Subject: Air-water syringe for our dental units

Hello,

We build dental treatment units and want our own three-way air-water syringe to hang on them. The dentist holds it like a pen and, with the thumb of the same hand, gives water, air, or both as a mist, to rinse and dry teeth. We need 5,000 a year. Our aim is a works cost of 45 euros each, with one tip.

Our unit supplies air at 5.5 bar and water at 2.75 bar through two soft tubes, each 2.5 mm inside and 4 mm outside. They should leave at the rear end. Each thumb control should take 5 to 15 N under pressure and shut by itself when let go. Fully open, we want at least 150 ml of water a minute.

It is in the hand all day, so please stay under 80 g without tubes and 220 mm overall. The body may be 22 mm from side to side and 25 mm from front to back, controls included. The tip should reach at least 60 mm beyond the body, with its end bent aside to get at back teeth, and the dentist must be able to turn it to any direction while it is locked.

The tip is changed after every patient, with gloves on, in a few seconds and without tools. It then goes through steam sterilising at up to 138 °C. The rest is wiped with disinfectant. A locked tip must stay in against a 30 N pull, and must not take a bend when its end holds a cheek aside with 5 N.

Our service technicians should be able to renew all the seals with ordinary hand tools.

Regards,
Purchasing, dental units

---

**Working back from the mouth**

The tip has to turn to any direction while it carries two fluids. Two tubes side by side would have to find their passages again at every angle. One tube inside the other has no such problem: water on the axis, air round it, and the air breaks up the jet at the mouth. So the tip is coaxial.

The water tube is 1.7 x 0.4 mm, with a 0.9 mm bore. At 150 ml/min the water runs at 2.5 ml/s / 0.64 mm² = 3.9 m/s. I estimate a loss of about 45 kPa over its 91 mm, out of 275 kPa supplied. The tip tube is 3.7 x 0.75 mm. Three ribs swaged inward at each end grip the water tube, and they leave 1.5 - 3 x 0.6 x 0.25 = 1.1 mm² for air.

Both tubes are stainless 304, which steam does not harm. The cheek load governs the outer one. At the locking groove, 3.1 mm across, 5 N at 74 mm gives 370 N mm on a section modulus of 2.2 mm³, or 170 MPa. Annealed 304 yields at about 205 MPa, which is too close, so I keep the tube cold-drawn and let no welding heat near it.

**A lock that still lets the tip turn**

A screwed collet would be simple, but its grip depends on how hard a gloved hand tightens it, and once tight it would stop the tip turning. I choose three 2 mm balls in a groove round the tip. The grip is then positive, and the tip turns freely under the balls.

A sliding collar holds the balls in with a land of 7.2 mm bore. Pushed 1.5 mm toward the head, it brings an 8 mm relief opposite them, and they clear the tip. Under 30 N each ball carries 10 N along the tip and about 11 N outward onto the land, so the collar is stainless 420, hardened. Its spring gives 0.356 N/mm x 8.8 mm = 3.1 N at rest and 3.7 N pushed down, which is light for a thumb. The collar is guided on the adapter's nose and on a spigot of the head over its whole travel, so a push on one side does not cock it.

The adapter that carries balls and tip is a separate stainless 303 piece, screwed into the head by M7 x 0.5 with a 4 mm hexagon key. A technician can therefore take it out to reach the seals. At 2 N m it presses its foot on the aluminium with roughly 2000 / (0.2 x 7) = 1.4 kN, about 80 MPa, which 6061-T6 bears. An O-ring round the water tube, in a pocket below the foot, keeps the two fluids apart.

**Two valves under one thumb**

Each valve lies across the head: button, stem, seat and spring in one line. The bore goes 16.7 mm into an 18 mm head and leaves a 1.3 mm floor. With the cap standing out 4.3 mm, the depth is 22.3 mm.

Behind shallow spot faces the valve bores are 7.5 mm across, and their axes are 9.55 mm apart, which leaves 2 mm of metal between them. Side by side, with 2.5 mm outside each, they would need 9.55 + 7.5 + 5 = 22.05 mm, which leaves nothing of the limit. One behind the other, the rear valve would stand between the hose ports and the front one, and the supply drilling would have to find a way round it. So I stagger them, 6.5 mm across and 7 mm along. The head is then 19 mm wide, and the water drilling passes beside the air valve with about 2.4 mm of metal between.

The seat could be cut at the bottom of the head's bore, but a worn or scratched seat would then cost a head. I put it on the end of a brass sleeve, the spool, which also guides the stem and carries the outer seals. One 2 mm spring pin driven between the two bores holds both spools, and drives out again for service.

At rest, spring and supply pressure press a thick O-ring on the stem against the spool's end. The thumb lifts it off. A slender cone on the stem keeps the gap small over the first 0.8 mm of the 1.2 mm stroke, so the flow can be metered.

The spring rate is 70,000 x 0.4⁴ / (8 x 3.4³ x 3) = 1.9 N/mm, which gives 3.0 N at rest and 5.3 N pressed. Pressure on the 3.175 mm stem bore adds 4.4 N for air and 2.2 N for water, and I estimate 1.7 N of ring drag. Fully pressed, that makes 11.4 N for air and 9.2 N for water. A smaller air stem would even them out, but the cost aim speaks for one button and one spool, each made 10,000 times a year.

**Metal for the hand, and how it is cut**

The handle holds about 7.7 cm³ of metal: 21 g in aluminium, 61 g in stainless. Stainless would add 40 g to a 67 g syringe and break the 80 g limit. Head and handle are therefore 6061-T6, anodised against wear and wiping.

A cast head would still need every bore, thread and passage machined, so at 5,000 a year I turn it from 24 mm bar and mill the flats. The passages are straight drillings that lean 3 to 10 degrees. Each starts inside a hose port or the tip socket, so none needs a plug, which also serves the cost.

The handle is turned from thick tube. Its 11 mm bore passes both supply tubes. Near the head it opens to 14 mm, because the flanges of the hose barbs reach 6.8 mm from the axis. Barbs, spools, buttons, adapter and collar are all turned from bar. The tip tubes are grooved and faced straight, nested, swaged at both ends and bent as one, at 12 mm radius.

O-rings, nylon washers, E-rings, balls and the pin are bought in standard sizes. The two kinds of spring are coiled from stainless wire.

**Building one**

Barbs and washers go into the head first. Each button gets its stem ring, the spool with its two rings, the seat ring and the E-ring, and becomes a cartridge. Springs and cartridges go into the bores, and the pin is driven across. The separating ring follows, then the adapter with shank ring, balls, collar, spring and outer ring already on it. The handle screws on next, with the supply tubes threaded through it. Then the tip goes in, with the collar held down.

**Against the brief**

- Length: met, 197 mm. Width: met, 19 mm. Depth over the buttons: met, 22.4 mm with the handle's rim, which stands 0.1 mm behind the head.
- Mass: met, 67 g.
- Reach: met, about 69 mm beyond the adapter's nose, with the end bent 30 degrees.
- Turning while locked: met, all round. Only the friction of the two O-rings round the tip keeps the aim, so a side push on the bent end can turn it. The cheek's 5 N, 11 mm off the axis, gives up to 55 N mm; unless the friction exceeds that, a brake must be added.
- Thumb force: about 7 to 11.5 N by calculation; ring drag to be tested.
- Water, air or both: the caps stand 1.25 mm apart for one thumb, which needs about 20.6 N for both; reach and mist are to be tested.
- Shutting by itself: 3.0 N of spring stands against about 1.7 N of drag; to be tested.
- Water flow: to be tested.
- 30 N pull: small stresses, but the balls bear on the groove's edge, so wear is to be tested.
- 5 N at the tip's end: met by calculation, 170 MPa in cold-drawn tube.
- Sterilising: the all-stainless tip bears 138 °C; whether steam reaches the whole 0.25 mm air gap has to be validated.
- Tip change in a few seconds, with gloves: no tools needed; the time is to be tested.
- Supply tubes: met; the barbs suit them and they leave at the rear. They are only pushed on; their hold at 5.5 bar is to be tested, and any retaining sleeve belongs to the tubing.
- Wiping: to be tested with your disinfectants.
- Service: met, with a key, a nut driver, a pin punch, a pick for the inner O-rings and a small screwdriver for the E-rings.
- Cost: not costed; the pieces have to be priced against your 45 euros. The shared valve pieces, plug-free passages and standard bought parts serve it.

Some weak spots stay open. The seat rings are pressed only by spring and supply, which squeezes them only lightly, and an open E-ring backs them; if they leak on test, the spring must be stiffer. Brass and stainless sit in an aluminium head, where damaged anodising can corrode; a soak test with your water must show whether the head needs another metal. CW617N brass contains lead, so a market that asks for lead-free brass needs another alloy; please name your markets. The separating ring's bore is 12 percent smaller than the tube it seals; it must outlast repeated tip changes on test, or ring and pocket be resized.

design.py (build123d, millimetres) builds the pieces and their assembly, and ends with product, the parts list, where each made piece names the folder of its shop programs. Its other words: bodies: what moves as one, the first standing still; joins: how the copies of a body hold; joints: a tree, each at 0 in the pose drawn; after: joints that move first; holds_by: the pair that keeps a setting, or hand, or load; stops: copies that meet at the end of a range; springs: their two ends; order: each copy with the way it comes from, and how far; show: about six seconds of the product at work; stands: false if it is held, hung or bolted down; set: formed after fitting; comes_out: pulls right out; yearly: how many are made in a year; spec: the ratings, loads, sizes and flows of such a product; turn: leaves its place by turning; aside: pushed off its place meanwhile.

FILE: design.py
"""Straight three-way dental syringe: two push-button valves feed water and air to a coaxial quick-change tip."""
import math

from build123d import *


# Turned outlines are lists of (diameter, z) or (diameter, z, corner radius).
DRILL_CONE = math.tan(math.radians(31))  # rise of a 118 degree point over its radius
BREAK = 0.2

# Head; z = 0 is the seam with the handle
HEAD_D, HEAD_LENGTH, HEAD_WIDTH, HEAD_DEPTH = 24, 30.5, 19, 18
SEAM_D, HEAD_TOP_D, BELT_FROM, BELT_TO = 18.2, 13.8, 10, 20.5
BOSS_D, BOSS_PITCH, BOSS_LENGTH, BOSS_RELIEF_D, BOSS_RELIEF = 15, 1, 8, 13.6, 1.5  # M15 x 1
RECESS_D, RECESS_DEPTH = 11.9, 2.5
SPIGOT_D = 8.7  # stands in the recess, guides the collar's foot and carries its spring
SOCKET_D, SOCKET_PITCH, SOCKET_FLOOR = 7, 0.5, 23.7  # M7 x 0.5
SOCKET_SEAL_D, SOCKET_SEAL_DEPTH, SOCKET_MOUTH_D, SOCKET_LEAD = 7.2, 1.6, 7.5, 0.3
GALLERY_D, GALLERY = 7.3, 1.5  # thread relief, and the air's way round the adapter's foot
POCKET_D, POCKET_DEPTH, POCKET_MOUTH_D = 3.35, 1.2, 3.5  # for the separating ring
SUMP_D, SUMP_DEPTH = 2, 0.9  # the water stub ends here, past the ring wherever pressure pushes it
GROOVE = 1.3  # for O-rings of 1 mm cord
RECESS_FLOOR = HEAD_LENGTH - RECESS_DEPTH
THREAD_TOP, THREAD_END = HEAD_LENGTH - SOCKET_SEAL_DEPTH, SOCKET_FLOOR + GALLERY
POCKET_FLOOR = SOCKET_FLOOR - POCKET_DEPTH
HEAD_OUTLINE = [(BOSS_D - 1.2, -BOSS_LENGTH), (BOSS_D, 0.6 - BOSS_LENGTH), (BOSS_D, 0), (SEAM_D, 0), (HEAD_D, BELT_FROM),
                (HEAD_D, BELT_TO), (HEAD_TOP_D, HEAD_LENGTH, 0.5), (SPIGOT_D, HEAD_LENGTH)]
SOCKET_OUTLINE = [(SOCKET_MOUTH_D, HEAD_LENGTH), (SOCKET_SEAL_D, HEAD_LENGTH - SOCKET_LEAD), (SOCKET_SEAL_D, THREAD_TOP),
                  (SOCKET_D, THREAD_TOP), (SOCKET_D, THREAD_END), (GALLERY_D, THREAD_END), (GALLERY_D, SOCKET_FLOOR)]
POCKET_OUTLINE = [(POCKET_MOUTH_D, SOCKET_FLOOR), (POCKET_D, SOCKET_FLOOR - BREAK), (POCKET_D, POCKET_FLOOR)]

# Valves; in their bores and on their pieces z is the depth behind the front flat. The supply enters at the spring, passes the
# spool's seat when the button lifts the thick ring, and leaves by the ports. One pin between the bores holds both spools.
VALVE_X, PIN_Z, STAGGER, STROKE = 3.25, 15, 3.5, 1.2
VALVES = [(-VALVE_X, PIN_Z + STAGGER), (VALVE_X, PIN_Z - STAGGER)]  # water, air
SPOT_D, SPOT_DEPTH = 8.2, 0.2
PIN_D, PIN_LENGTH, PIN_WALL, PIN_CHAMFER, PIN_SLOT, PIN_DEPTH = 2, 16, 0.4, 0.45, 0.24, 3.7  # ISO 8752 spring pin
PIN_Y, PIN_BACK = PIN_DEPTH - HEAD_DEPTH / 2, PIN_DEPTH + PIN_D / 2

FLANGE_D, SPOOL_FRONT_D, SPOOL_BACK_D, SPOOL_END_D, SPOOL_BORE = 7.4, 6.95, 6.3, 6.1, 3.175
FRONT_ROOT_D, SPOOL_ROOT_D, SPOOL_FLANGE, LAND, PORT_D = 5.4, 4.8, 0.5, 0.6, 1
FRONT_GROOVE, PORT_GROOVE, PORT_WIDTH, BACK_GROOVE = 5.2, 7, 1.5, 9.1
PIN_PLAY = 0.15  # pushed home on its stop, a spool leaves this much on each side of the pin
PIN_GROOVE = PIN_BACK - PIN_D - 2 * PIN_PLAY
SPOOL_FRONT = PIN_GROOVE - SPOOL_FLANGE
PORT_DEPTH = PORT_GROOVE + PORT_WIDTH / 2
SEAT = BACK_GROOVE + GROOVE + LAND
SPOOL_MOUTH_D, SPOOL_LEAD = 3.7, 0.45  # lead-in for the stem's O-ring
SPOOL_OUTLINE = [(SPOOL_END_D, SEAT, 0.1), (SPOOL_END_D, SEAT - 2 * LAND), (SPOOL_BACK_D, SEAT - 2 * LAND), (SPOOL_BACK_D, PORT_DEPTH),
                 (SPOOL_FRONT_D, PORT_DEPTH), (SPOOL_FRONT_D, PIN_DEPTH), (FLANGE_D, PIN_DEPTH), (FLANGE_D, SPOOL_FRONT)]
SPOOL_GROOVES = [(SPOOL_ROOT_D, BACK_GROOVE, GROOVE), (SPOOL_ROOT_D, PORT_GROOVE, PORT_WIDTH),
                 (FRONT_ROOT_D, FRONT_GROOVE, GROOVE), (SPOOL_ROOT_D, PIN_GROOVE, PIN_BACK - PIN_GROOVE)]

# The bore narrows twice, so that each spool ring passes the pin hole and the outlet unsqueezed; its last floor stops the spool.
BORES = [(7.5, 7.3, PIN_BACK), (7, 6.8, 8.7), (6.35, 6.2, SEAT + PIN_PLAY)]  # reamer, drill, drilled depth
REAM_SHORT, CHAMBER_D, CHAMBER_DEPTH, WELL_D, WELL_DEPTH = 0.5, 5.6, 14, 4.2, 16.7
LEAD_IN = math.tan(math.radians(30))

CAP_D, CAP_HEIGHT, CAP_THICK, CAP_EDGE = 8.3, 4.3, 1.6, 0.5
NECK_D, NECK_EDGE = 7.44, 0.1  # runs in the head and takes side loads off the stem
STEM_D, STEM_ROOT_D, STEM_GROOVE, STEM_GROOVE_WIDTH, WAIST_D, WAIST_FROM = 3.12, 2.2, 3.4, 0.8, 1.8, 5.5
TAIL_D, STEM_END, SEAT_RING_ROOM = 2.3, 14.1, 1.3  # the seat ring is stretched on the tail and wedged against the stem's cone
CLIP_BORE, CLIP_D, CLIP_THICK = 1.5, 4, 0.4  # DIN 6799 size 1.5
CLIP_GROOVE = 0.5  # the standard's 0.44 is narrower than any blade
CLIP_AT = SEAT + SEAT_RING_ROOM
THROTTLE_D, THROTTLE_LENGTH = 3, 0.8  # this slender cone throttles the first two thirds of the stroke
WAIST = [(STEM_D, SEAT), (THROTTLE_D, SEAT - THROTTLE_LENGTH), (WAIST_D, SEAT - THROTTLE_LENGTH - (THROTTLE_D - WAIST_D) / 2),
         (WAIST_D, WAIST_FROM + (STEM_D - WAIST_D) / 2), (STEM_D, WAIST_FROM)]
BUTTON_OUTLINE = [(TAIL_D - 1, STEM_END), (TAIL_D, STEM_END - 0.5), (TAIL_D, SEAT + (STEM_D - TAIL_D) / 2), (STEM_D, SEAT),
                  (STEM_D, SPOOL_FRONT - STROKE), (NECK_D - 2 * NECK_EDGE, SPOOL_FRONT - STROKE), (NECK_D, SPOOL_FRONT - STROKE - NECK_EDGE),
                  (NECK_D, CAP_THICK - CAP_HEIGHT), (CAP_D, CAP_THICK - CAP_HEIGHT, BREAK), (CAP_D, -CAP_HEIGHT, CAP_EDGE)]
VALVE_SPRING = dict(wire=0.4, outer=3.8, active_coils=3, free_length=5.6,
                    fitted_length=round(WELL_DEPTH - CLIP_AT - CLIP_THICK, 2))

# Passages and hose barbs
BARB_THREAD_D, BARB_PITCH, BARB_CORE_D, BARB_TAP_DEPTH, BARB_CORE_DEPTH = 4, 0.7, 3.3, 7.7, 9
BARB_Y, INLET_Z = 2.4, BARB_CORE_DEPTH - BOSS_LENGTH
# Each passage leans, so that its drill enters by the port or the socket's mouth and comes out clear of the spool's rings
PASSAGES = [  # diameter, depth, start and direction
    (2.2, 15.1, Pos(-VALVE_X, BARB_Y, INLET_Z) * Rot(-3, 0, 0)),  # water inlet
    (1.6, 8.1, Pos(VALVE_X, BARB_Y, INLET_Z) * Rot(-5, 0, 0)),  # air inlet
    (1.1, 3, Pos(0, -0.4, POCKET_FLOOR) * Rot(170, 0, 0)),  # water outlet
    (SUMP_D, SUMP_DEPTH, Pos(0, 0, POCKET_FLOOR) * Rot(180, 0, 0)),
    (1.5, 9.1, Rot(0, 0, -17) * Pos(2.82, 0, SOCKET_FLOOR) * Rot(0, 170, 0))]  # air outlet
WASHER_BORE, WASHER_D, WASHER_THICK = 4.1, 5.5, 0.5
BARB_SHANK, BARB_RELIEF_D, BARB_BORE = 7, 3.1, 1.6
BARB_PILOT = 0.2  # centres the washer and ends short of the head
BARB_FLANGE, BARB_HEX, BARB_HEAD = 0.8, 4, 3  # the flange covers the whole washer; tightened to 0.4 N m with a nut driver
BARB_CREST_D, BARB_ROOT_D, BARB_TOOTH, BARB_NECK = 3.2, 2.5, 2.5, 2  # for supply tube 4 x 2.5
BARB_END = -BARB_HEAD - BARB_NECK - 2 * BARB_TOOTH
BARB_STUD = [(BARB_THREAD_D - 1, BARB_SHANK), (BARB_THREAD_D, BARB_SHANK - 0.5), (BARB_THREAD_D, 0), (WASHER_D, 0), (WASHER_D, -BARB_FLANGE)]
BARB_TAIL = [point for z in (BARB_END, BARB_END + BARB_TOOTH) for point in
             ((BARB_ROOT_D, z), (BARB_CREST_D, z + BARB_TOOTH - 0.8), (BARB_CREST_D, z + BARB_TOOTH - 0.5), (BARB_ROOT_D, z + BARB_TOOTH - 0.5))]
BARB_TAIL += [(BARB_ROOT_D, -BARB_HEAD)]

# Handle
HANDLE_LENGTH, HANDLE_END_D, GRIP_D, SHOULDER_D, SHOULDER_Z = 86, 13.5, 15, 17.6, 47
HANDLE_BORE, HANDLE_ROOM_DEPTH, HANDLE_THREAD = 11, BOSS_LENGTH + 20, BOSS_LENGTH + 2 * BOSS_PITCH
HANDLE_TAIL = [(HANDLE_END_D, 0, 0.5), (GRIP_D, 19), (GRIP_D, 42), (SHOULDER_D, SHOULDER_Z)]
HANDLE_TOP = [(18, 72), (17.3, 77), (SEAM_D, HANDLE_LENGTH, BREAK)]
HANDLE_ROOM_D = BOSS_D - BOSS_PITCH

# Tip coupling; z as in the head. The collar's land keeps three balls in the tip's groove; pushed down, its relief lets them out.
# The collar runs on the adapter's nose and on the head's spigot over its whole travel, so one thumb doesn't cock it.
ADAPTER_TOP, NOSE_D, NOSE_TOP_D = 41.3, 9, 5.2
NOSE_UNDER, ADAPTER_ROOT_D, FOOT_D, FOOT_TOP = 37.8, 5.6, 6, THREAD_END + 0.1  # the foot seats on the socket's floor
ADAPTER_BORE = 3.9  # takes tips of 3.56 to 3.81
LIP_D, LIP = 1.85, 0.7  # the unbroken lip guides the water stub and backs the separating ring
AIR_ROOM_D, AIR_PORT_D, AIR_PORT_Z = 2.5, 1, SOCKET_FLOOR + 1  # the air enters above the lip
KEY, KEY_DEPTH, KEY_PILOT_D, KEY_PILOT_DEPTH = 4.05, 3, 4.1, 3.7  # for a 4 mm or 5/32 inch hexagon key; tightened to 2 N m
SHANK_GROOVE_D, SHANK_GROOVE = 5.3, 32
BALL_D, BALL_Z, BALL_ANGLES, BALL_POCKET_D, BALL_POCKET_APEX = 2, 36, (90, 210, 330), 2.1, 1.3  # the drill's cone leaves a lip
COLLAR_D, COLLAR_TOP_D, COLLAR_TOP, COLLAR_STEP, COLLAR_TRAVEL = 11.2, 10.4, 40, (36.3, 37.3), 1.5
COLLAR_FOOT = RECESS_FLOOR + COLLAR_TRAVEL
LOCK_D, LOCK_FROM, LOCK_TO, RAMP, RELEASE_D, SKIRT_BORE = 7.2, BALL_Z - 0.3, BALL_Z + 0.3, 0.7, 8, SPIGOT_D + 0.15
ADAPTER_OUTLINE = [(FOOT_D, SOCKET_FLOOR), (FOOT_D, FOOT_TOP), (SOCKET_D - 0.6, FOOT_TOP), (SOCKET_D, FOOT_TOP + 0.3),
                   (SOCKET_D, NOSE_UNDER), (NOSE_D, NOSE_UNDER, BREAK), (NOSE_D, COLLAR_TOP), (NOSE_TOP_D, ADAPTER_TOP)]
COLLAR_OUTLINE = [(COLLAR_D, COLLAR_FOOT, BREAK), (COLLAR_D, COLLAR_STEP[0]), (COLLAR_TOP_D, COLLAR_STEP[1]), (COLLAR_TOP_D, COLLAR_TOP, 0.3)]
COLLAR_MOUTH = [(NOSE_D + 0.1, COLLAR_TOP), (NOSE_D + 0.1, NOSE_UNDER), (RELEASE_D, NOSE_UNDER), (RELEASE_D, LOCK_TO + RAMP), (LOCK_D, LOCK_TO)]
COLLAR_SKIRT = [(SKIRT_BORE + 2 * BREAK, COLLAR_FOOT), (SKIRT_BORE, COLLAR_FOOT + BREAK), (SKIRT_BORE, LOCK_FROM), (LOCK_D, LOCK_FROM)]
COLLAR_SPRING = dict(wire=0.5, outer=8.5, active_coils=3, free_length=14, fitted_length=round(LOCK_FROM - HEAD_LENGTH, 2))

# Tip; z as in the head. Both tubes are turned straight and nested; then the outer one's ends are swaged, and the two are bent as one.
TIP_D, TIP_CORNER, TIP_LEG, TIP_BEND, TIP_BEND_R, TIP_SWIVEL = 3.7, 91, 22, 30, 12, 10
TIP_WALL, TIP_FOOT = 0.75, SOCKET_FLOOR + 2
LOCK_GROOVE_DEPTH, LOCK_FLAT = 0.3, 0.5  # the groove's flat lets the balls drop in whatever the scatter of the lengths
SEATING_Z, SEATING_D = 41.7, 3.2
TIP_ROUND_R, TIP_ROUND_LENGTH = 1.5, 1.05
TIP_END_D = TIP_D - 2 * (TIP_ROUND_R - math.sqrt(TIP_ROUND_R**2 - TIP_ROUND_LENGTH**2))
RIBS, RIB_WIDTH, RIB_LENGTH = 3, 0.6, 2  # the swage domes each end and closes ribs on the water tube; air passes between them
WATER_D, WATER_WALL, WATER_FOOT, WATER_BREAK = 1.7, 0.4, POCKET_FLOOR - 0.85, 0.1
STUB_NOSE = [(1.1, WATER_FOOT), (WATER_D, WATER_FOOT + 0.7)]  # its end is smaller than the hole of the fitted separating ring
BEND_SETBACK = TIP_BEND_R * math.tan(math.radians(TIP_BEND / 2))
MOUTH = Pos(0, 0, TIP_CORNER) * Rot(-TIP_BEND, 0, 0) * Pos(0, 0, TIP_LEG)
STRAIGHT_END = round(TIP_CORNER + TIP_LEG - 2 * BEND_SETBACK + TIP_BEND_R * math.radians(TIP_BEND), 2)  # the mouth before bending
LOCK_GROOVE_R = TIP_D / 2 - LOCK_GROOVE_DEPTH + BALL_D / 2
BALL_R = (LOCK_GROOVE_R + LOCK_D / 2 - BALL_D / 2) / 2  # midway in its play between groove and land
BALL_TRAVEL = (RELEASE_D - LOCK_D) / 2
BORE_FLOOR = TIP_FOOT + (ADAPTER_BORE - TIP_END_D) / 2 * DRILL_CONE  # the tip bottoms in the drill's cone

# O-rings, bore x cord, drawn unsqueezed and fitted with silicone grease
RINGS = {"Front spool ring": (5, 1), "Back spool ring": (4.5, 1), "Stem ring": (2.2, 0.6), "Seat ring": (2, 1.5),
         "Adapter ring": (5.5, 1), "Shank ring": (3.5, 1), "Separating ring": (1.5, 1)}

UP = (Align.CENTER, Align.CENTER, Align.MIN)


def half_section(outline, solid=True):
    """The face to revolve about z; a solid one is closed along the axis."""
    points = [(0, outline[0][1]), *outline, (0, outline[-1][1])] if solid else outline
    with BuildSketch() as sketch:
        Polygon(*[(d / 2, z) for d, z, *_ in points], align=None)
        for d, z, radius in (point for point in points if len(point) == 3):
            fillet(sketch.vertices().sort_by_distance((d / 2, z))[0], radius)
    return Plane.XZ * sketch.face()


def groove(root_d, rim_d, start, width=GROOVE):
    return half_section([(root_d, start), (rim_d, start), (rim_d, start + width), (root_d, start + width)], solid=False)


def drilled(d, mouth, end):
    """The half section of a hole from z = mouth to z = end, with the drill's point beyond it."""
    point = end + math.copysign(d / 2 * DRILL_CONE, end - mouth)
    return half_section([(0, mouth), (d, mouth), (d, end), (0, point)], solid=False)


def valve_place(x, z):
    return Pos(x, -HEAD_DEPTH / 2, z) * Rot(-90, 0, 0)


def make_head():
    with BuildPart() as valve_bore:
        Cylinder(SPOT_D / 2, SPOT_DEPTH, align=UP)
        for reamer, drill, depth in BORES:
            Cylinder(reamer / 2, depth - REAM_SHORT, align=UP)
            Cylinder(drill / 2, depth, align=UP)
        for (_, mouth, depth), (next_d, *_) in zip(BORES, BORES[1:]):
            revolve(half_section([(mouth, depth), (next_d, depth + (mouth - next_d) / 2 / LEAD_IN)]), Axis.Z)
        revolve(drilled(CHAMBER_D, 0, CHAMBER_DEPTH), Axis.Z)
        Cylinder(WELL_D / 2, WELL_DEPTH, align=UP)
    with BuildPart() as head:
        revolve(half_section(HEAD_OUTLINE), Axis.Z)
        revolve(groove(BOSS_RELIEF_D, BOSS_D, -BOSS_RELIEF, BOSS_RELIEF), Axis.Z, mode=Mode.SUBTRACT)
        Box(HEAD_WIDTH, HEAD_DEPTH, 3 * HEAD_LENGTH, mode=Mode.INTERSECT)
        revolve(groove(SPIGOT_D, RECESS_D, RECESS_FLOOR, RECESS_DEPTH), Axis.Z, mode=Mode.SUBTRACT)
        revolve(half_section(SOCKET_OUTLINE + POCKET_OUTLINE), Axis.Z, mode=Mode.SUBTRACT)
        with Locations(*[valve_place(x, z) for x, z in VALVES]):
            add(valve_bore.part, mode=Mode.SUBTRACT)
        with Locations(Pos(0, PIN_Y, PIN_Z) * Rot(0, 90, 0)):
            Cylinder(PIN_D / 2, HEAD_WIDTH, mode=Mode.SUBTRACT)
        ports = [(d, depth, Pos(x, BARB_Y, -BOSS_LENGTH)) for x, _ in VALVES
                 for d, depth in ((BARB_THREAD_D, BARB_TAP_DEPTH), (BARB_CORE_D, BARB_CORE_DEPTH))]
        for d, depth, place in ports + PASSAGES:
            revolve(place * drilled(d, -1, depth), Axis(place), mode=Mode.SUBTRACT)
    return head.part


def make_handle():
    thread_end, room_end = HANDLE_LENGTH - HANDLE_THREAD, HANDLE_LENGTH - HANDLE_ROOM_DEPTH
    with BuildPart() as handle:
        revolve(half_section(HANDLE_TAIL + HANDLE_TOP), Axis.Z)
        Cylinder(HANDLE_BORE / 2, HANDLE_LENGTH, align=UP, mode=Mode.SUBTRACT)
        chamfer(handle.faces().sort_by(Axis.Z)[0].inner_wires()[0].edges(), 2 * BREAK)
        revolve(drilled(HANDLE_ROOM_D, HANDLE_LENGTH, room_end), Axis.Z, mode=Mode.SUBTRACT)
        with Locations((0, 0, thread_end)):
            Cylinder(BOSS_D / 2, HANDLE_THREAD, align=UP, mode=Mode.SUBTRACT)
    return handle.part


def make_barb():
    with BuildPart() as barb:
        revolve(half_section(BARB_STUD), Axis.Z)
        revolve(groove(BARB_RELIEF_D, BARB_THREAD_D, BARB_PILOT), Axis.Z, mode=Mode.SUBTRACT)
        with BuildSketch():
            RegularPolygon(BARB_HEX / 2, 6, major_radius=False)
        extrude(amount=-BARB_HEAD)
        revolve(half_section(BARB_TAIL), Axis.Z)
        Hole(BARB_BORE / 2)
    return barb.part


def make_button():
    with BuildPart() as button:
        revolve(half_section(BUTTON_OUTLINE), Axis.Z)
        revolve(half_section(WAIST, solid=False), Axis.Z, mode=Mode.SUBTRACT)
        revolve(groove(STEM_ROOT_D, STEM_D, STEM_GROOVE, STEM_GROOVE_WIDTH), Axis.Z, mode=Mode.SUBTRACT)
        revolve(groove(CLIP_BORE, TAIL_D, CLIP_AT, CLIP_GROOVE), Axis.Z, mode=Mode.SUBTRACT)
    return button.part


def make_spool():
    with BuildPart() as spool:
        bore = [(SPOOL_MOUTH_D, SPOOL_FRONT), (SPOOL_BORE, SPOOL_FRONT + SPOOL_LEAD), (SPOOL_BORE, SEAT)]
        revolve(half_section(SPOOL_OUTLINE + bore, solid=False), Axis.Z)
        for root_d, start, width in SPOOL_GROOVES:
            revolve(groove(root_d, FLANGE_D, start, width), Axis.Z, mode=Mode.SUBTRACT)
        with Locations(Pos(0, 0, PORT_DEPTH) * Rot(90, 0, 0)):
            Hole(PORT_D / 2)
    return spool.part


def make_adapter():
    with BuildPart() as pocket:
        revolve(drilled(BALL_POCKET_D, SOCKET_D, BALL_POCKET_APEX + BALL_POCKET_D / 2 * DRILL_CONE), Axis.Z)
    with BuildPart() as adapter:
        revolve(half_section(ADAPTER_OUTLINE), Axis.Z)
        revolve(groove(ADAPTER_ROOT_D, SOCKET_D, THREAD_TOP), Axis.Z, mode=Mode.SUBTRACT)
        Hole(LIP_D / 2, 2 * ADAPTER_TOP)
        revolve(drilled(AIR_ROOM_D, ADAPTER_TOP, SOCKET_FLOOR + LIP), Axis.Z, mode=Mode.SUBTRACT)
        revolve(drilled(ADAPTER_BORE, ADAPTER_TOP, BORE_FLOOR), Axis.Z, mode=Mode.SUBTRACT)
        revolve(drilled(KEY_PILOT_D, ADAPTER_TOP, ADAPTER_TOP - KEY_PILOT_DEPTH), Axis.Z, mode=Mode.SUBTRACT)
        revolve(groove(LIP_D, SHANK_GROOVE_D, SHANK_GROOVE), Axis.Z, mode=Mode.SUBTRACT)
        with BuildSketch(Plane.XY.offset(ADAPTER_TOP)):
            RegularPolygon(KEY / 2, 6, major_radius=False)
        extrude(amount=-KEY_DEPTH, mode=Mode.SUBTRACT)
        with Locations(*[Rot(0, 0, angle) * Pos(0, 0, BALL_Z) * Rot(0, 90, 0) for angle in BALL_ANGLES]):
            add(pocket.part, mode=Mode.SUBTRACT)
        with Locations(Pos(0, 0, AIR_PORT_Z) * Rot(0, 90, 0)):
            Hole(AIR_PORT_D / 2)
    return adapter.part


def make_collar():
    with BuildPart() as collar:
        revolve(half_section(COLLAR_OUTLINE + COLLAR_MOUTH + COLLAR_SKIRT[::-1], solid=False), Axis.Z)
    return collar.part

def bent_tube(d, wall, foot):
    with BuildPart() as tube:
        with BuildLine() as path:
            FilletPolyline((0, 0, foot), (0, 0, TIP_CORNER), MOUTH.position, radius=TIP_BEND_R)
        with BuildSketch(Plane.XY.offset(foot)):
            Circle(d / 2)
            Circle(d / 2 - wall, mode=Mode.SUBTRACT)
        sweep(path=path.wire())
    return tube.part


def tip_grooves():
    with BuildPart() as grooves:
        with BuildSketch(Plane.XZ):
            with Locations((LOCK_GROOVE_R, BALL_Z)):
                SlotCenterToCenter(LOCK_FLAT, BALL_D, rotation=90)
            with Locations(((SEATING_D + BALL_D) / 2, SEATING_Z)):
                Circle(BALL_D / 2)
        revolve(axis=Axis.Z)
    return grooves.part


def make_tip_tube():
    with BuildPart() as dome:
        with BuildSketch(Plane.XZ):
            with BuildLine():
                RadiusArc((TIP_D / 2, TIP_ROUND_LENGTH), (TIP_END_D / 2, 0), TIP_ROUND_R)
                Polyline((TIP_D / 2, TIP_ROUND_LENGTH), (TIP_D, TIP_ROUND_LENGTH), (TIP_D, -1), (TIP_END_D / 2, -1), (TIP_END_D / 2, 0))
            make_face()
        revolve(axis=Axis.Z)
    with BuildPart() as ribs:
        with BuildSketch():
            with PolarLocations(WATER_D / 2, RIBS, 180):
                Rectangle(TIP_WALL, RIB_WIDTH)
            Circle(WATER_D / 2, mode=Mode.SUBTRACT)
        extrude(amount=RIB_LENGTH)
    with BuildPart() as tip:
        add(bent_tube(TIP_D, TIP_WALL, TIP_FOOT))
        add(tip_grooves(), mode=Mode.SUBTRACT)
        with Locations(Pos(0, 0, TIP_FOOT), MOUTH * Rot(180, 0, 0)):
            add(dome.part, mode=Mode.SUBTRACT)
            add(ribs.part)
    return tip.part


def make_water_tube():
    with BuildPart() as tube:
        add(bent_tube(WATER_D, WATER_WALL, WATER_FOOT))
        revolve(half_section([*STUB_NOSE, (TIP_D, WATER_FOOT)], solid=False), Axis.Z, mode=Mode.SUBTRACT)
        chamfer(tube.faces().filter_by(GeomType.PLANE).sort_by(Axis.Z)[-1].outer_wire().edges(), WATER_BREAK)
    return tube.part


def sleeve(bore, d, length):
    with BuildPart() as part:
        Cylinder(d / 2, length, align=UP)
        Hole(bore / 2)
    return part.part


def make_valve_spring():
    return sleeve(VALVE_SPRING["outer"] - 2 * VALVE_SPRING["wire"], VALVE_SPRING["outer"], VALVE_SPRING["fitted_length"])


def make_collar_spring():
    return sleeve(COLLAR_SPRING["outer"] - 2 * COLLAR_SPRING["wire"], COLLAR_SPRING["outer"], COLLAR_SPRING["fitted_length"])


def make_washer():
    return sleeve(WASHER_BORE, WASHER_D, WASHER_THICK)


def make_ring(name):
    bore, cord = RINGS[name]
    with BuildPart() as ring:
        Torus((bore + cord) / 2, cord / 2)
    return ring.part


def make_clip():
    with BuildPart() as clip:
        add(sleeve(CLIP_BORE, CLIP_D, CLIP_THICK))  # without its inner lobes
        Box(CLIP_D, 0.85 * CLIP_BORE, CLIP_THICK, align=(Align.MIN, Align.CENTER, Align.MIN), mode=Mode.SUBTRACT)
    return clip.part


def make_pin():
    with BuildPart() as pin:
        Cylinder(PIN_D / 2, PIN_LENGTH, align=UP)
        chamfer(pin.edges().filter_by(GeomType.CIRCLE), PIN_CHAMFER, PIN_WALL / 2)
        Hole(PIN_D / 2 - PIN_WALL)
        Box(PIN_SLOT, PIN_D, PIN_LENGTH, align=(Align.CENTER, Align.MAX, Align.MIN), mode=Mode.SUBTRACT)
    return pin.part


def make_ball():
    with BuildPart() as ball:
        Sphere(BALL_D / 2)
    return ball.part


HEAD = Pos(0, 0, HANDLE_LENGTH)
TIP = HEAD * Rot(0, 0, TIP_SWIVEL)
VALVE_PLACES = [HEAD * valve_place(x, z) for x, z in VALVES]
BARB_PLACES = [HEAD * Pos(x, BARB_Y, -BOSS_LENGTH - WASHER_THICK) * Rot(0, 0, 30) for x, _ in VALVES]
BALL_WAYS = [Vector(1, 0, 0).rotate(Axis.Z, angle) for angle in BALL_ANGLES]

if __name__ == "__main__":
    barb, washer, button, spool, clip = make_barb(), make_washer(), make_button(), make_spool(), make_clip()
    spring, ball, ring = make_valve_spring(), make_ball(), {name: make_ring(name) for name in RINGS}
    assembly = Compound(children=[
        HEAD * make_head(),  # Head-1
        Pos(0, 0, 0) * make_handle(),  # Handle-1
        *[place * barb for place in BARB_PLACES],  # Hose barb
        *[place * washer for place in BARB_PLACES],  # Barb washer
        *[place * button for place in VALVE_PLACES],  # Button
        *[place * spool for place in VALVE_PLACES],  # Spool
        *[place * Pos(0, 0, FRONT_GROOVE + GROOVE / 2) * ring["Front spool ring"] for place in VALVE_PLACES],  # Front spool ring
        *[place * Pos(0, 0, BACK_GROOVE + GROOVE / 2) * ring["Back spool ring"] for place in VALVE_PLACES],  # Back spool ring
        *[place * Pos(0, 0, STEM_GROOVE + STEM_GROOVE_WIDTH / 2) * ring["Stem ring"] for place in VALVE_PLACES],  # Stem ring
        *[place * Pos(0, 0, SEAT + SEAT_RING_ROOM / 2) * ring["Seat ring"] for place in VALVE_PLACES],  # Seat ring
        *[place * Pos(0, 0, CLIP_AT) * clip for place in VALVE_PLACES],  # E-ring
        *[place * Pos(0, 0, CLIP_AT + CLIP_THICK) * spring for place in VALVE_PLACES],  # Valve spring
        HEAD * Pos(-PIN_LENGTH / 2, PIN_Y, PIN_Z) * Rot(0, 90, 0) * make_pin(),  # Retaining pin-1
        HEAD * Pos(0, 0, SOCKET_FLOOR - POCKET_DEPTH / 2) * ring["Separating ring"],  # Separating ring-1
        HEAD * make_adapter(),  # Adapter-1
        HEAD * Pos(0, 0, THREAD_TOP + GROOVE / 2) * ring["Adapter ring"],  # Adapter ring-1
        HEAD * Pos(0, 0, SHANK_GROOVE + GROOVE / 2) * ring["Shank ring"],  # Shank ring-1
        *[HEAD * Pos(way * BALL_R + Vector(0, 0, BALL_Z)) * ball for way in BALL_WAYS],  # Lock ball
        HEAD * make_collar(),  # Collar-1
        HEAD * Pos(0, 0, HEAD_LENGTH) * make_collar_spring(),  # Collar spring-1
        TIP * make_tip_tube(),  # Tip tube-1
        TIP * make_water_tube(),  # Water tube-1
    ])


def at(place, x=0, y=0, z=0):
    return [round(v, 3) for v in (place * Pos(x, y, z)).position]


def made(folder, material, finish, *threads):
    return {"folder": folder, "material": material, "finish": finish, "threads": list(threads)}


def thread(male, d, pitch, start, end, x=0, y=0):
    return {"male": male, "d": d, "pitch": pitch, "from": [x, y, start], "to": [x, y, end]}


def cartridge(n):
    return {"group": f"cartridge {n}", "steps": [
        {"put": [f"Button-{n}"]},
        {"put": [f"Stem ring-{n}"], "from": [0, 1, 0], "travel": 12},
        {"put": [f"Spool-{n}"], "from": [0, 1, 0], "travel": 14},
        {"put": [f"Front spool ring-{n}"], "from": [0, 1, 0], "travel": 12},
        {"put": [f"Back spool ring-{n}"], "from": [0, 1, 0], "travel": 8},
        {"put": [f"Seat ring-{n}"], "from": [0, 1, 0], "travel": 5},
        {"put": [f"E-ring-{n}"], "from": [-1, 0, 0], "travel": 6}]}


FLUIDS = {"water": 2.75, "air": 5.5}  # supply, bar
BALLS = {f"ball {n}": (f"Lock ball-{n}", way) for n, way in enumerate(BALL_WAYS, 1)}
BALLS_OUT = dict.fromkeys(BALLS, BALL_TRAVEL)
TIP_DRAW = math.ceil(ADAPTER_TOP - WATER_FOOT) + 2  # until the stub is clear of the nose
OUT = {"water": at(TIP * MOUTH, z=-1), "air": at(TIP * MOUTH, x=(WATER_D + TIP_D - 2 * TIP_WALL) / 4, z=-1)}

product = {
    "name": "Three-way dental air-water syringe",
    "yearly": 5000,
    "pieces": {
        "Head": made("head", "aluminium 6061-T6", "anodised aluminium", thread(True, BOSS_D, BOSS_PITCH, -BOSS_LENGTH, -BOSS_RELIEF),
                     thread(False, SOCKET_D, SOCKET_PITCH, THREAD_TOP, THREAD_END),
                     *[thread(False, BARB_THREAD_D, BARB_PITCH, -BOSS_LENGTH, BARB_TAP_DEPTH - BOSS_LENGTH, x, BARB_Y) for x, _ in VALVES]),
        "Handle": made("handle", "aluminium 6061-T6", "anodised aluminium", thread(False, BOSS_D, BOSS_PITCH, HANDLE_LENGTH, HANDLE_LENGTH - HANDLE_THREAD)),
        # Barbs and spools are of the brass of drinking-water fittings
        "Hose barb": made("barb", "brass CW617N", "brass", thread(True, BARB_THREAD_D, BARB_PITCH, BARB_SHANK, BARB_PILOT + GROOVE)),
        "Button": made("button", "stainless steel 303", "polished stainless steel"),
        "Spool": made("spool", "brass CW617N", "brass"),
        "Valve spring": made("valve_spring", "stainless steel 304", "stainless steel"),
        "Adapter": made("adapter", "stainless steel 303", "polished stainless steel", thread(True, SOCKET_D, SOCKET_PITCH, FOOT_TOP, THREAD_TOP)),
        "Collar": made("collar", "stainless steel 420", "polished stainless steel"),  # hardened, since the balls bear on its land
        "Collar spring": made("collar_spring", "stainless steel 304", "stainless steel"),
        # Both are cold-drawn tube, stronger than annealed
        "Tip tube": {**made("tip_tube", "stainless steel 304", "polished stainless steel"), "set": True},
        "Water tube": {**made("water_tube", "stainless steel 304", "stainless steel"), "set": True},
        "Barb washer": {"bought": f"nylon sealing washer {WASHER_BORE} x {WASHER_D} x {WASHER_THICK}", "material": "PA6", "finish": "white plastic"},
        "E-ring": {"bought": f"DIN6799 {CLIP_BORE}", "material": "stainless spring steel 301", "finish": "stainless steel"},
        "Retaining pin": {"bought": f"slotted spring pin ISO 8752 {PIN_D} x {PIN_LENGTH}, stainless", "material": "stainless spring steel 301",
                          "finish": "stainless steel"},
        "Lock ball": {"bought": f"BALL {BALL_D}", "material": "stainless steel 420", "finish": "stainless steel"},
        **{name: {"bought": f"ORING {bore}x{cord}", "material": "rubber FKM", "finish": "black rubber"} for name, (bore, cord) in RINGS.items()},
    },
    "bodies": {
        "body": ["Head-1"],
        **{fluid: [f"{piece}-{n}" for piece in ("Button", "Stem ring", "Seat ring", "E-ring")] for n, fluid in enumerate(FLUIDS, 1)},
        "collar": ["Collar-1"],
        **{name: [copy] for name, (copy, _) in BALLS.items()},
        "tip": ["Tip tube-1", "Water tube-1"],
    },
    "joins": [
        ["Retaining pin-1", "Head-1", "press"],  # 2.3 across when free, it grips by its own spring; drawn as fitted
        ["Tip tube-1", "Water tube-1", "crimp"],  # swaged at both ends
    ],
    "joints": [
        # Buttons and collar can also turn idly about their axes
        *[{"name": fluid, "type": "slide", "on": "body", "moves": fluid, "at": at(place), "axis": [0, 1, 0], "range": [0, STROKE]}
          for fluid, place in zip(FLUIDS, VALVE_PLACES)],
        {"name": "collar", "type": "slide", "on": "body", "moves": "collar", "at": at(HEAD, z=BALL_Z), "axis": [0, 0, -1], "range": [0, COLLAR_TRAVEL]},
        # The balls lie loose in their pockets: the flank of the tip's groove pushes them out and the collar's ramp back in
        *[{"name": name, "type": "slide", "on": "body", "moves": name, "at": at(HEAD * Pos(way * BALL_R), z=BALL_Z), "axis": list(way),
           "range": [0, BALL_TRAVEL], "after": {"collar": COLLAR_TRAVEL}} for name, (_, way) in BALLS.items()],
        # Only drawing the tip out needs the collar down and a hand. Locked, it swivels without end,
        # and the shank ring's friction keeps its aim
        {"name": "tip", "type": "turn-slide", "on": "body", "moves": "tip", "at": at(HEAD, z=BALL_Z), "axis": [0, 0, 1],
         "range": {"slide": [0, TIP_DRAW], "turn": [-180, 180]}, "after": {"collar": COLLAR_TRAVEL, **BALLS_OUT},
         "comes_out": True, "holds_by": "hand"},
    ],
    "stops": [
        *[{"joint": fluid, "at": end, "between": [f"{piece}-{n}", f"Spool-{n}"]}
          for n, fluid in enumerate(FLUIDS, 1) for end, piece in ((0, "Seat ring"), (STROKE, "Button"))],
        {"joint": "collar", "at": 0, "between": ["Collar-1", "Adapter-1"]},
        {"joint": "collar", "at": COLLAR_TRAVEL, "between": ["Collar-1", "Head-1"]},
        {"joint": "tip.slide", "at": 0, "between": ["Tip tube-1", "Adapter-1"]},
    ],
    "springs": [
        *[{"copy": f"Valve spring-{n}", "from": ["body", at(place, z=WELL_DEPTH)], "to": [fluid, at(place, z=CLIP_AT + CLIP_THICK)]}
          for n, (fluid, place) in enumerate(zip(FLUIDS, VALVE_PLACES), 1)],
        {"copy": "Collar spring-1", "from": ["body", at(HEAD, z=HEAD_LENGTH)], "to": ["collar", at(HEAD, z=LOCK_FROM)]},
    ],
    "order": [
        {"group": "tip", "steps": [
            {"put": ["Tip tube-1"]},
            {"put": ["Water tube-1"], "from": [0, 0, -1], "travel": math.ceil(STRAIGHT_END - TIP_FOOT)}]},  # both are still straight
        {"put": ["Head-1"]},
        {"put": ["Barb washer-1", "Barb washer-2"], "from": [0, 0, -1], "travel": 5},
        {"put": ["Hose barb-1"], "from": [0, 0, -1], "travel": 10},
        {"put": ["Hose barb-2"], "from": [0, 0, -1], "travel": 10},
        {"put": ["Valve spring-1", "Valve spring-2"], "from": [0, -1, 0], "travel": 20},
        cartridge(1), {"put": ["@cartridge 1"], "from": [0, -1, 0], "travel": 20},
        cartridge(2), {"put": ["@cartridge 2"], "from": [0, -1, 0], "travel": 20},
        {"put": ["Retaining pin-1"], "from": [1, 0, 0], "travel": 22},
        {"put": ["Separating ring-1"], "from": [0, 0, 1], "travel": 12},
        {"group": "coupling", "steps": [
            {"put": ["Adapter-1"]},
            {"put": ["Shank ring-1"], "from": [0, 0, 1], "travel": 12},
            *[{"put": [copy], "from": list(way), "travel": 5} for copy, way in BALLS.values()],
            {"put": ["Collar-1"], "from": [0, 0, -1], "travel": 20},
            {"put": ["Collar spring-1"], "from": [0, 0, -1], "travel": 14},
            {"put": ["Adapter ring-1"], "from": [0, 0, -1], "travel": 8}]},
        {"put": ["@coupling"], "from": [0, 0, 1], "travel": 15},
        {"put": ["Handle-1"], "from": [0, 0, -1], "travel": 32},  # at the dental unit, its two supply tubes pass through first
        {"put": ["@tip"], "from": [0, 0, 1], "travel": TIP_DRAW,
         "aside": {"Collar-1": [0, 0, -COLLAR_TRAVEL], **{copy: list(way * BALL_TRAVEL) for copy, way in BALLS.values()}}},
    ],
    "show": [
        {"move": {"water": STROKE}, "seconds": 0.5},
        {"move": {"water": 0, "air": STROKE}, "seconds": 0.5},
        {"move": {"water": STROKE}, "seconds": 0.5},
        {"move": {"water": 0, "air": 0}, "seconds": 0.4},
        {"move": {"tip.turn": 90}, "seconds": 0.8},
        {"move": {"collar": COLLAR_TRAVEL}, "seconds": 0.4},
        {"move": BALLS_OUT, "seconds": 0.1},
        {"move": {"tip.slide": TIP_DRAW}, "seconds": 1},
        {"move": {"tip.slide": 0}, "seconds": 1},
        {"move": dict.fromkeys(BALLS, 0), "seconds": 0.1},
        {"move": {"collar": 0}, "seconds": 0.3},
        {"move": {"tip.turn": 0}, "seconds": 0.6},
    ],
    "stands": False,  # held in the hand, or hung in the dental unit's holder
    "spec": {
        "size": [HEAD_WIDTH, None, 197], "grams": 67,
        "loads": [{"on": "Tip tube-1", "newtons": 30, "way": [0, 0, 1], "at": at(HEAD, z=TIP_CORNER - BEND_SETBACK)},  # a tug on the locked tip
                  {"on": "Tip tube-1", "newtons": 5, "way": [0, -1, 0], "at": at(TIP * MOUTH)},  # holding a cheek aside
                  *[{"joint": fluid, "newtons": 15} for fluid in FLUIDS], {"in": "Head-1", "bar": FLUIDS["air"]}],
        "flows": [{"of": fluid, "bar": bar, "in": at(place, z=BARB_END + 1), "out": OUT[fluid], "open": {fluid: STROKE}, "shut": {fluid: 0}}
                  for (fluid, bar), place in zip(FLUIDS.items(), BARB_PLACES)],
    },
}
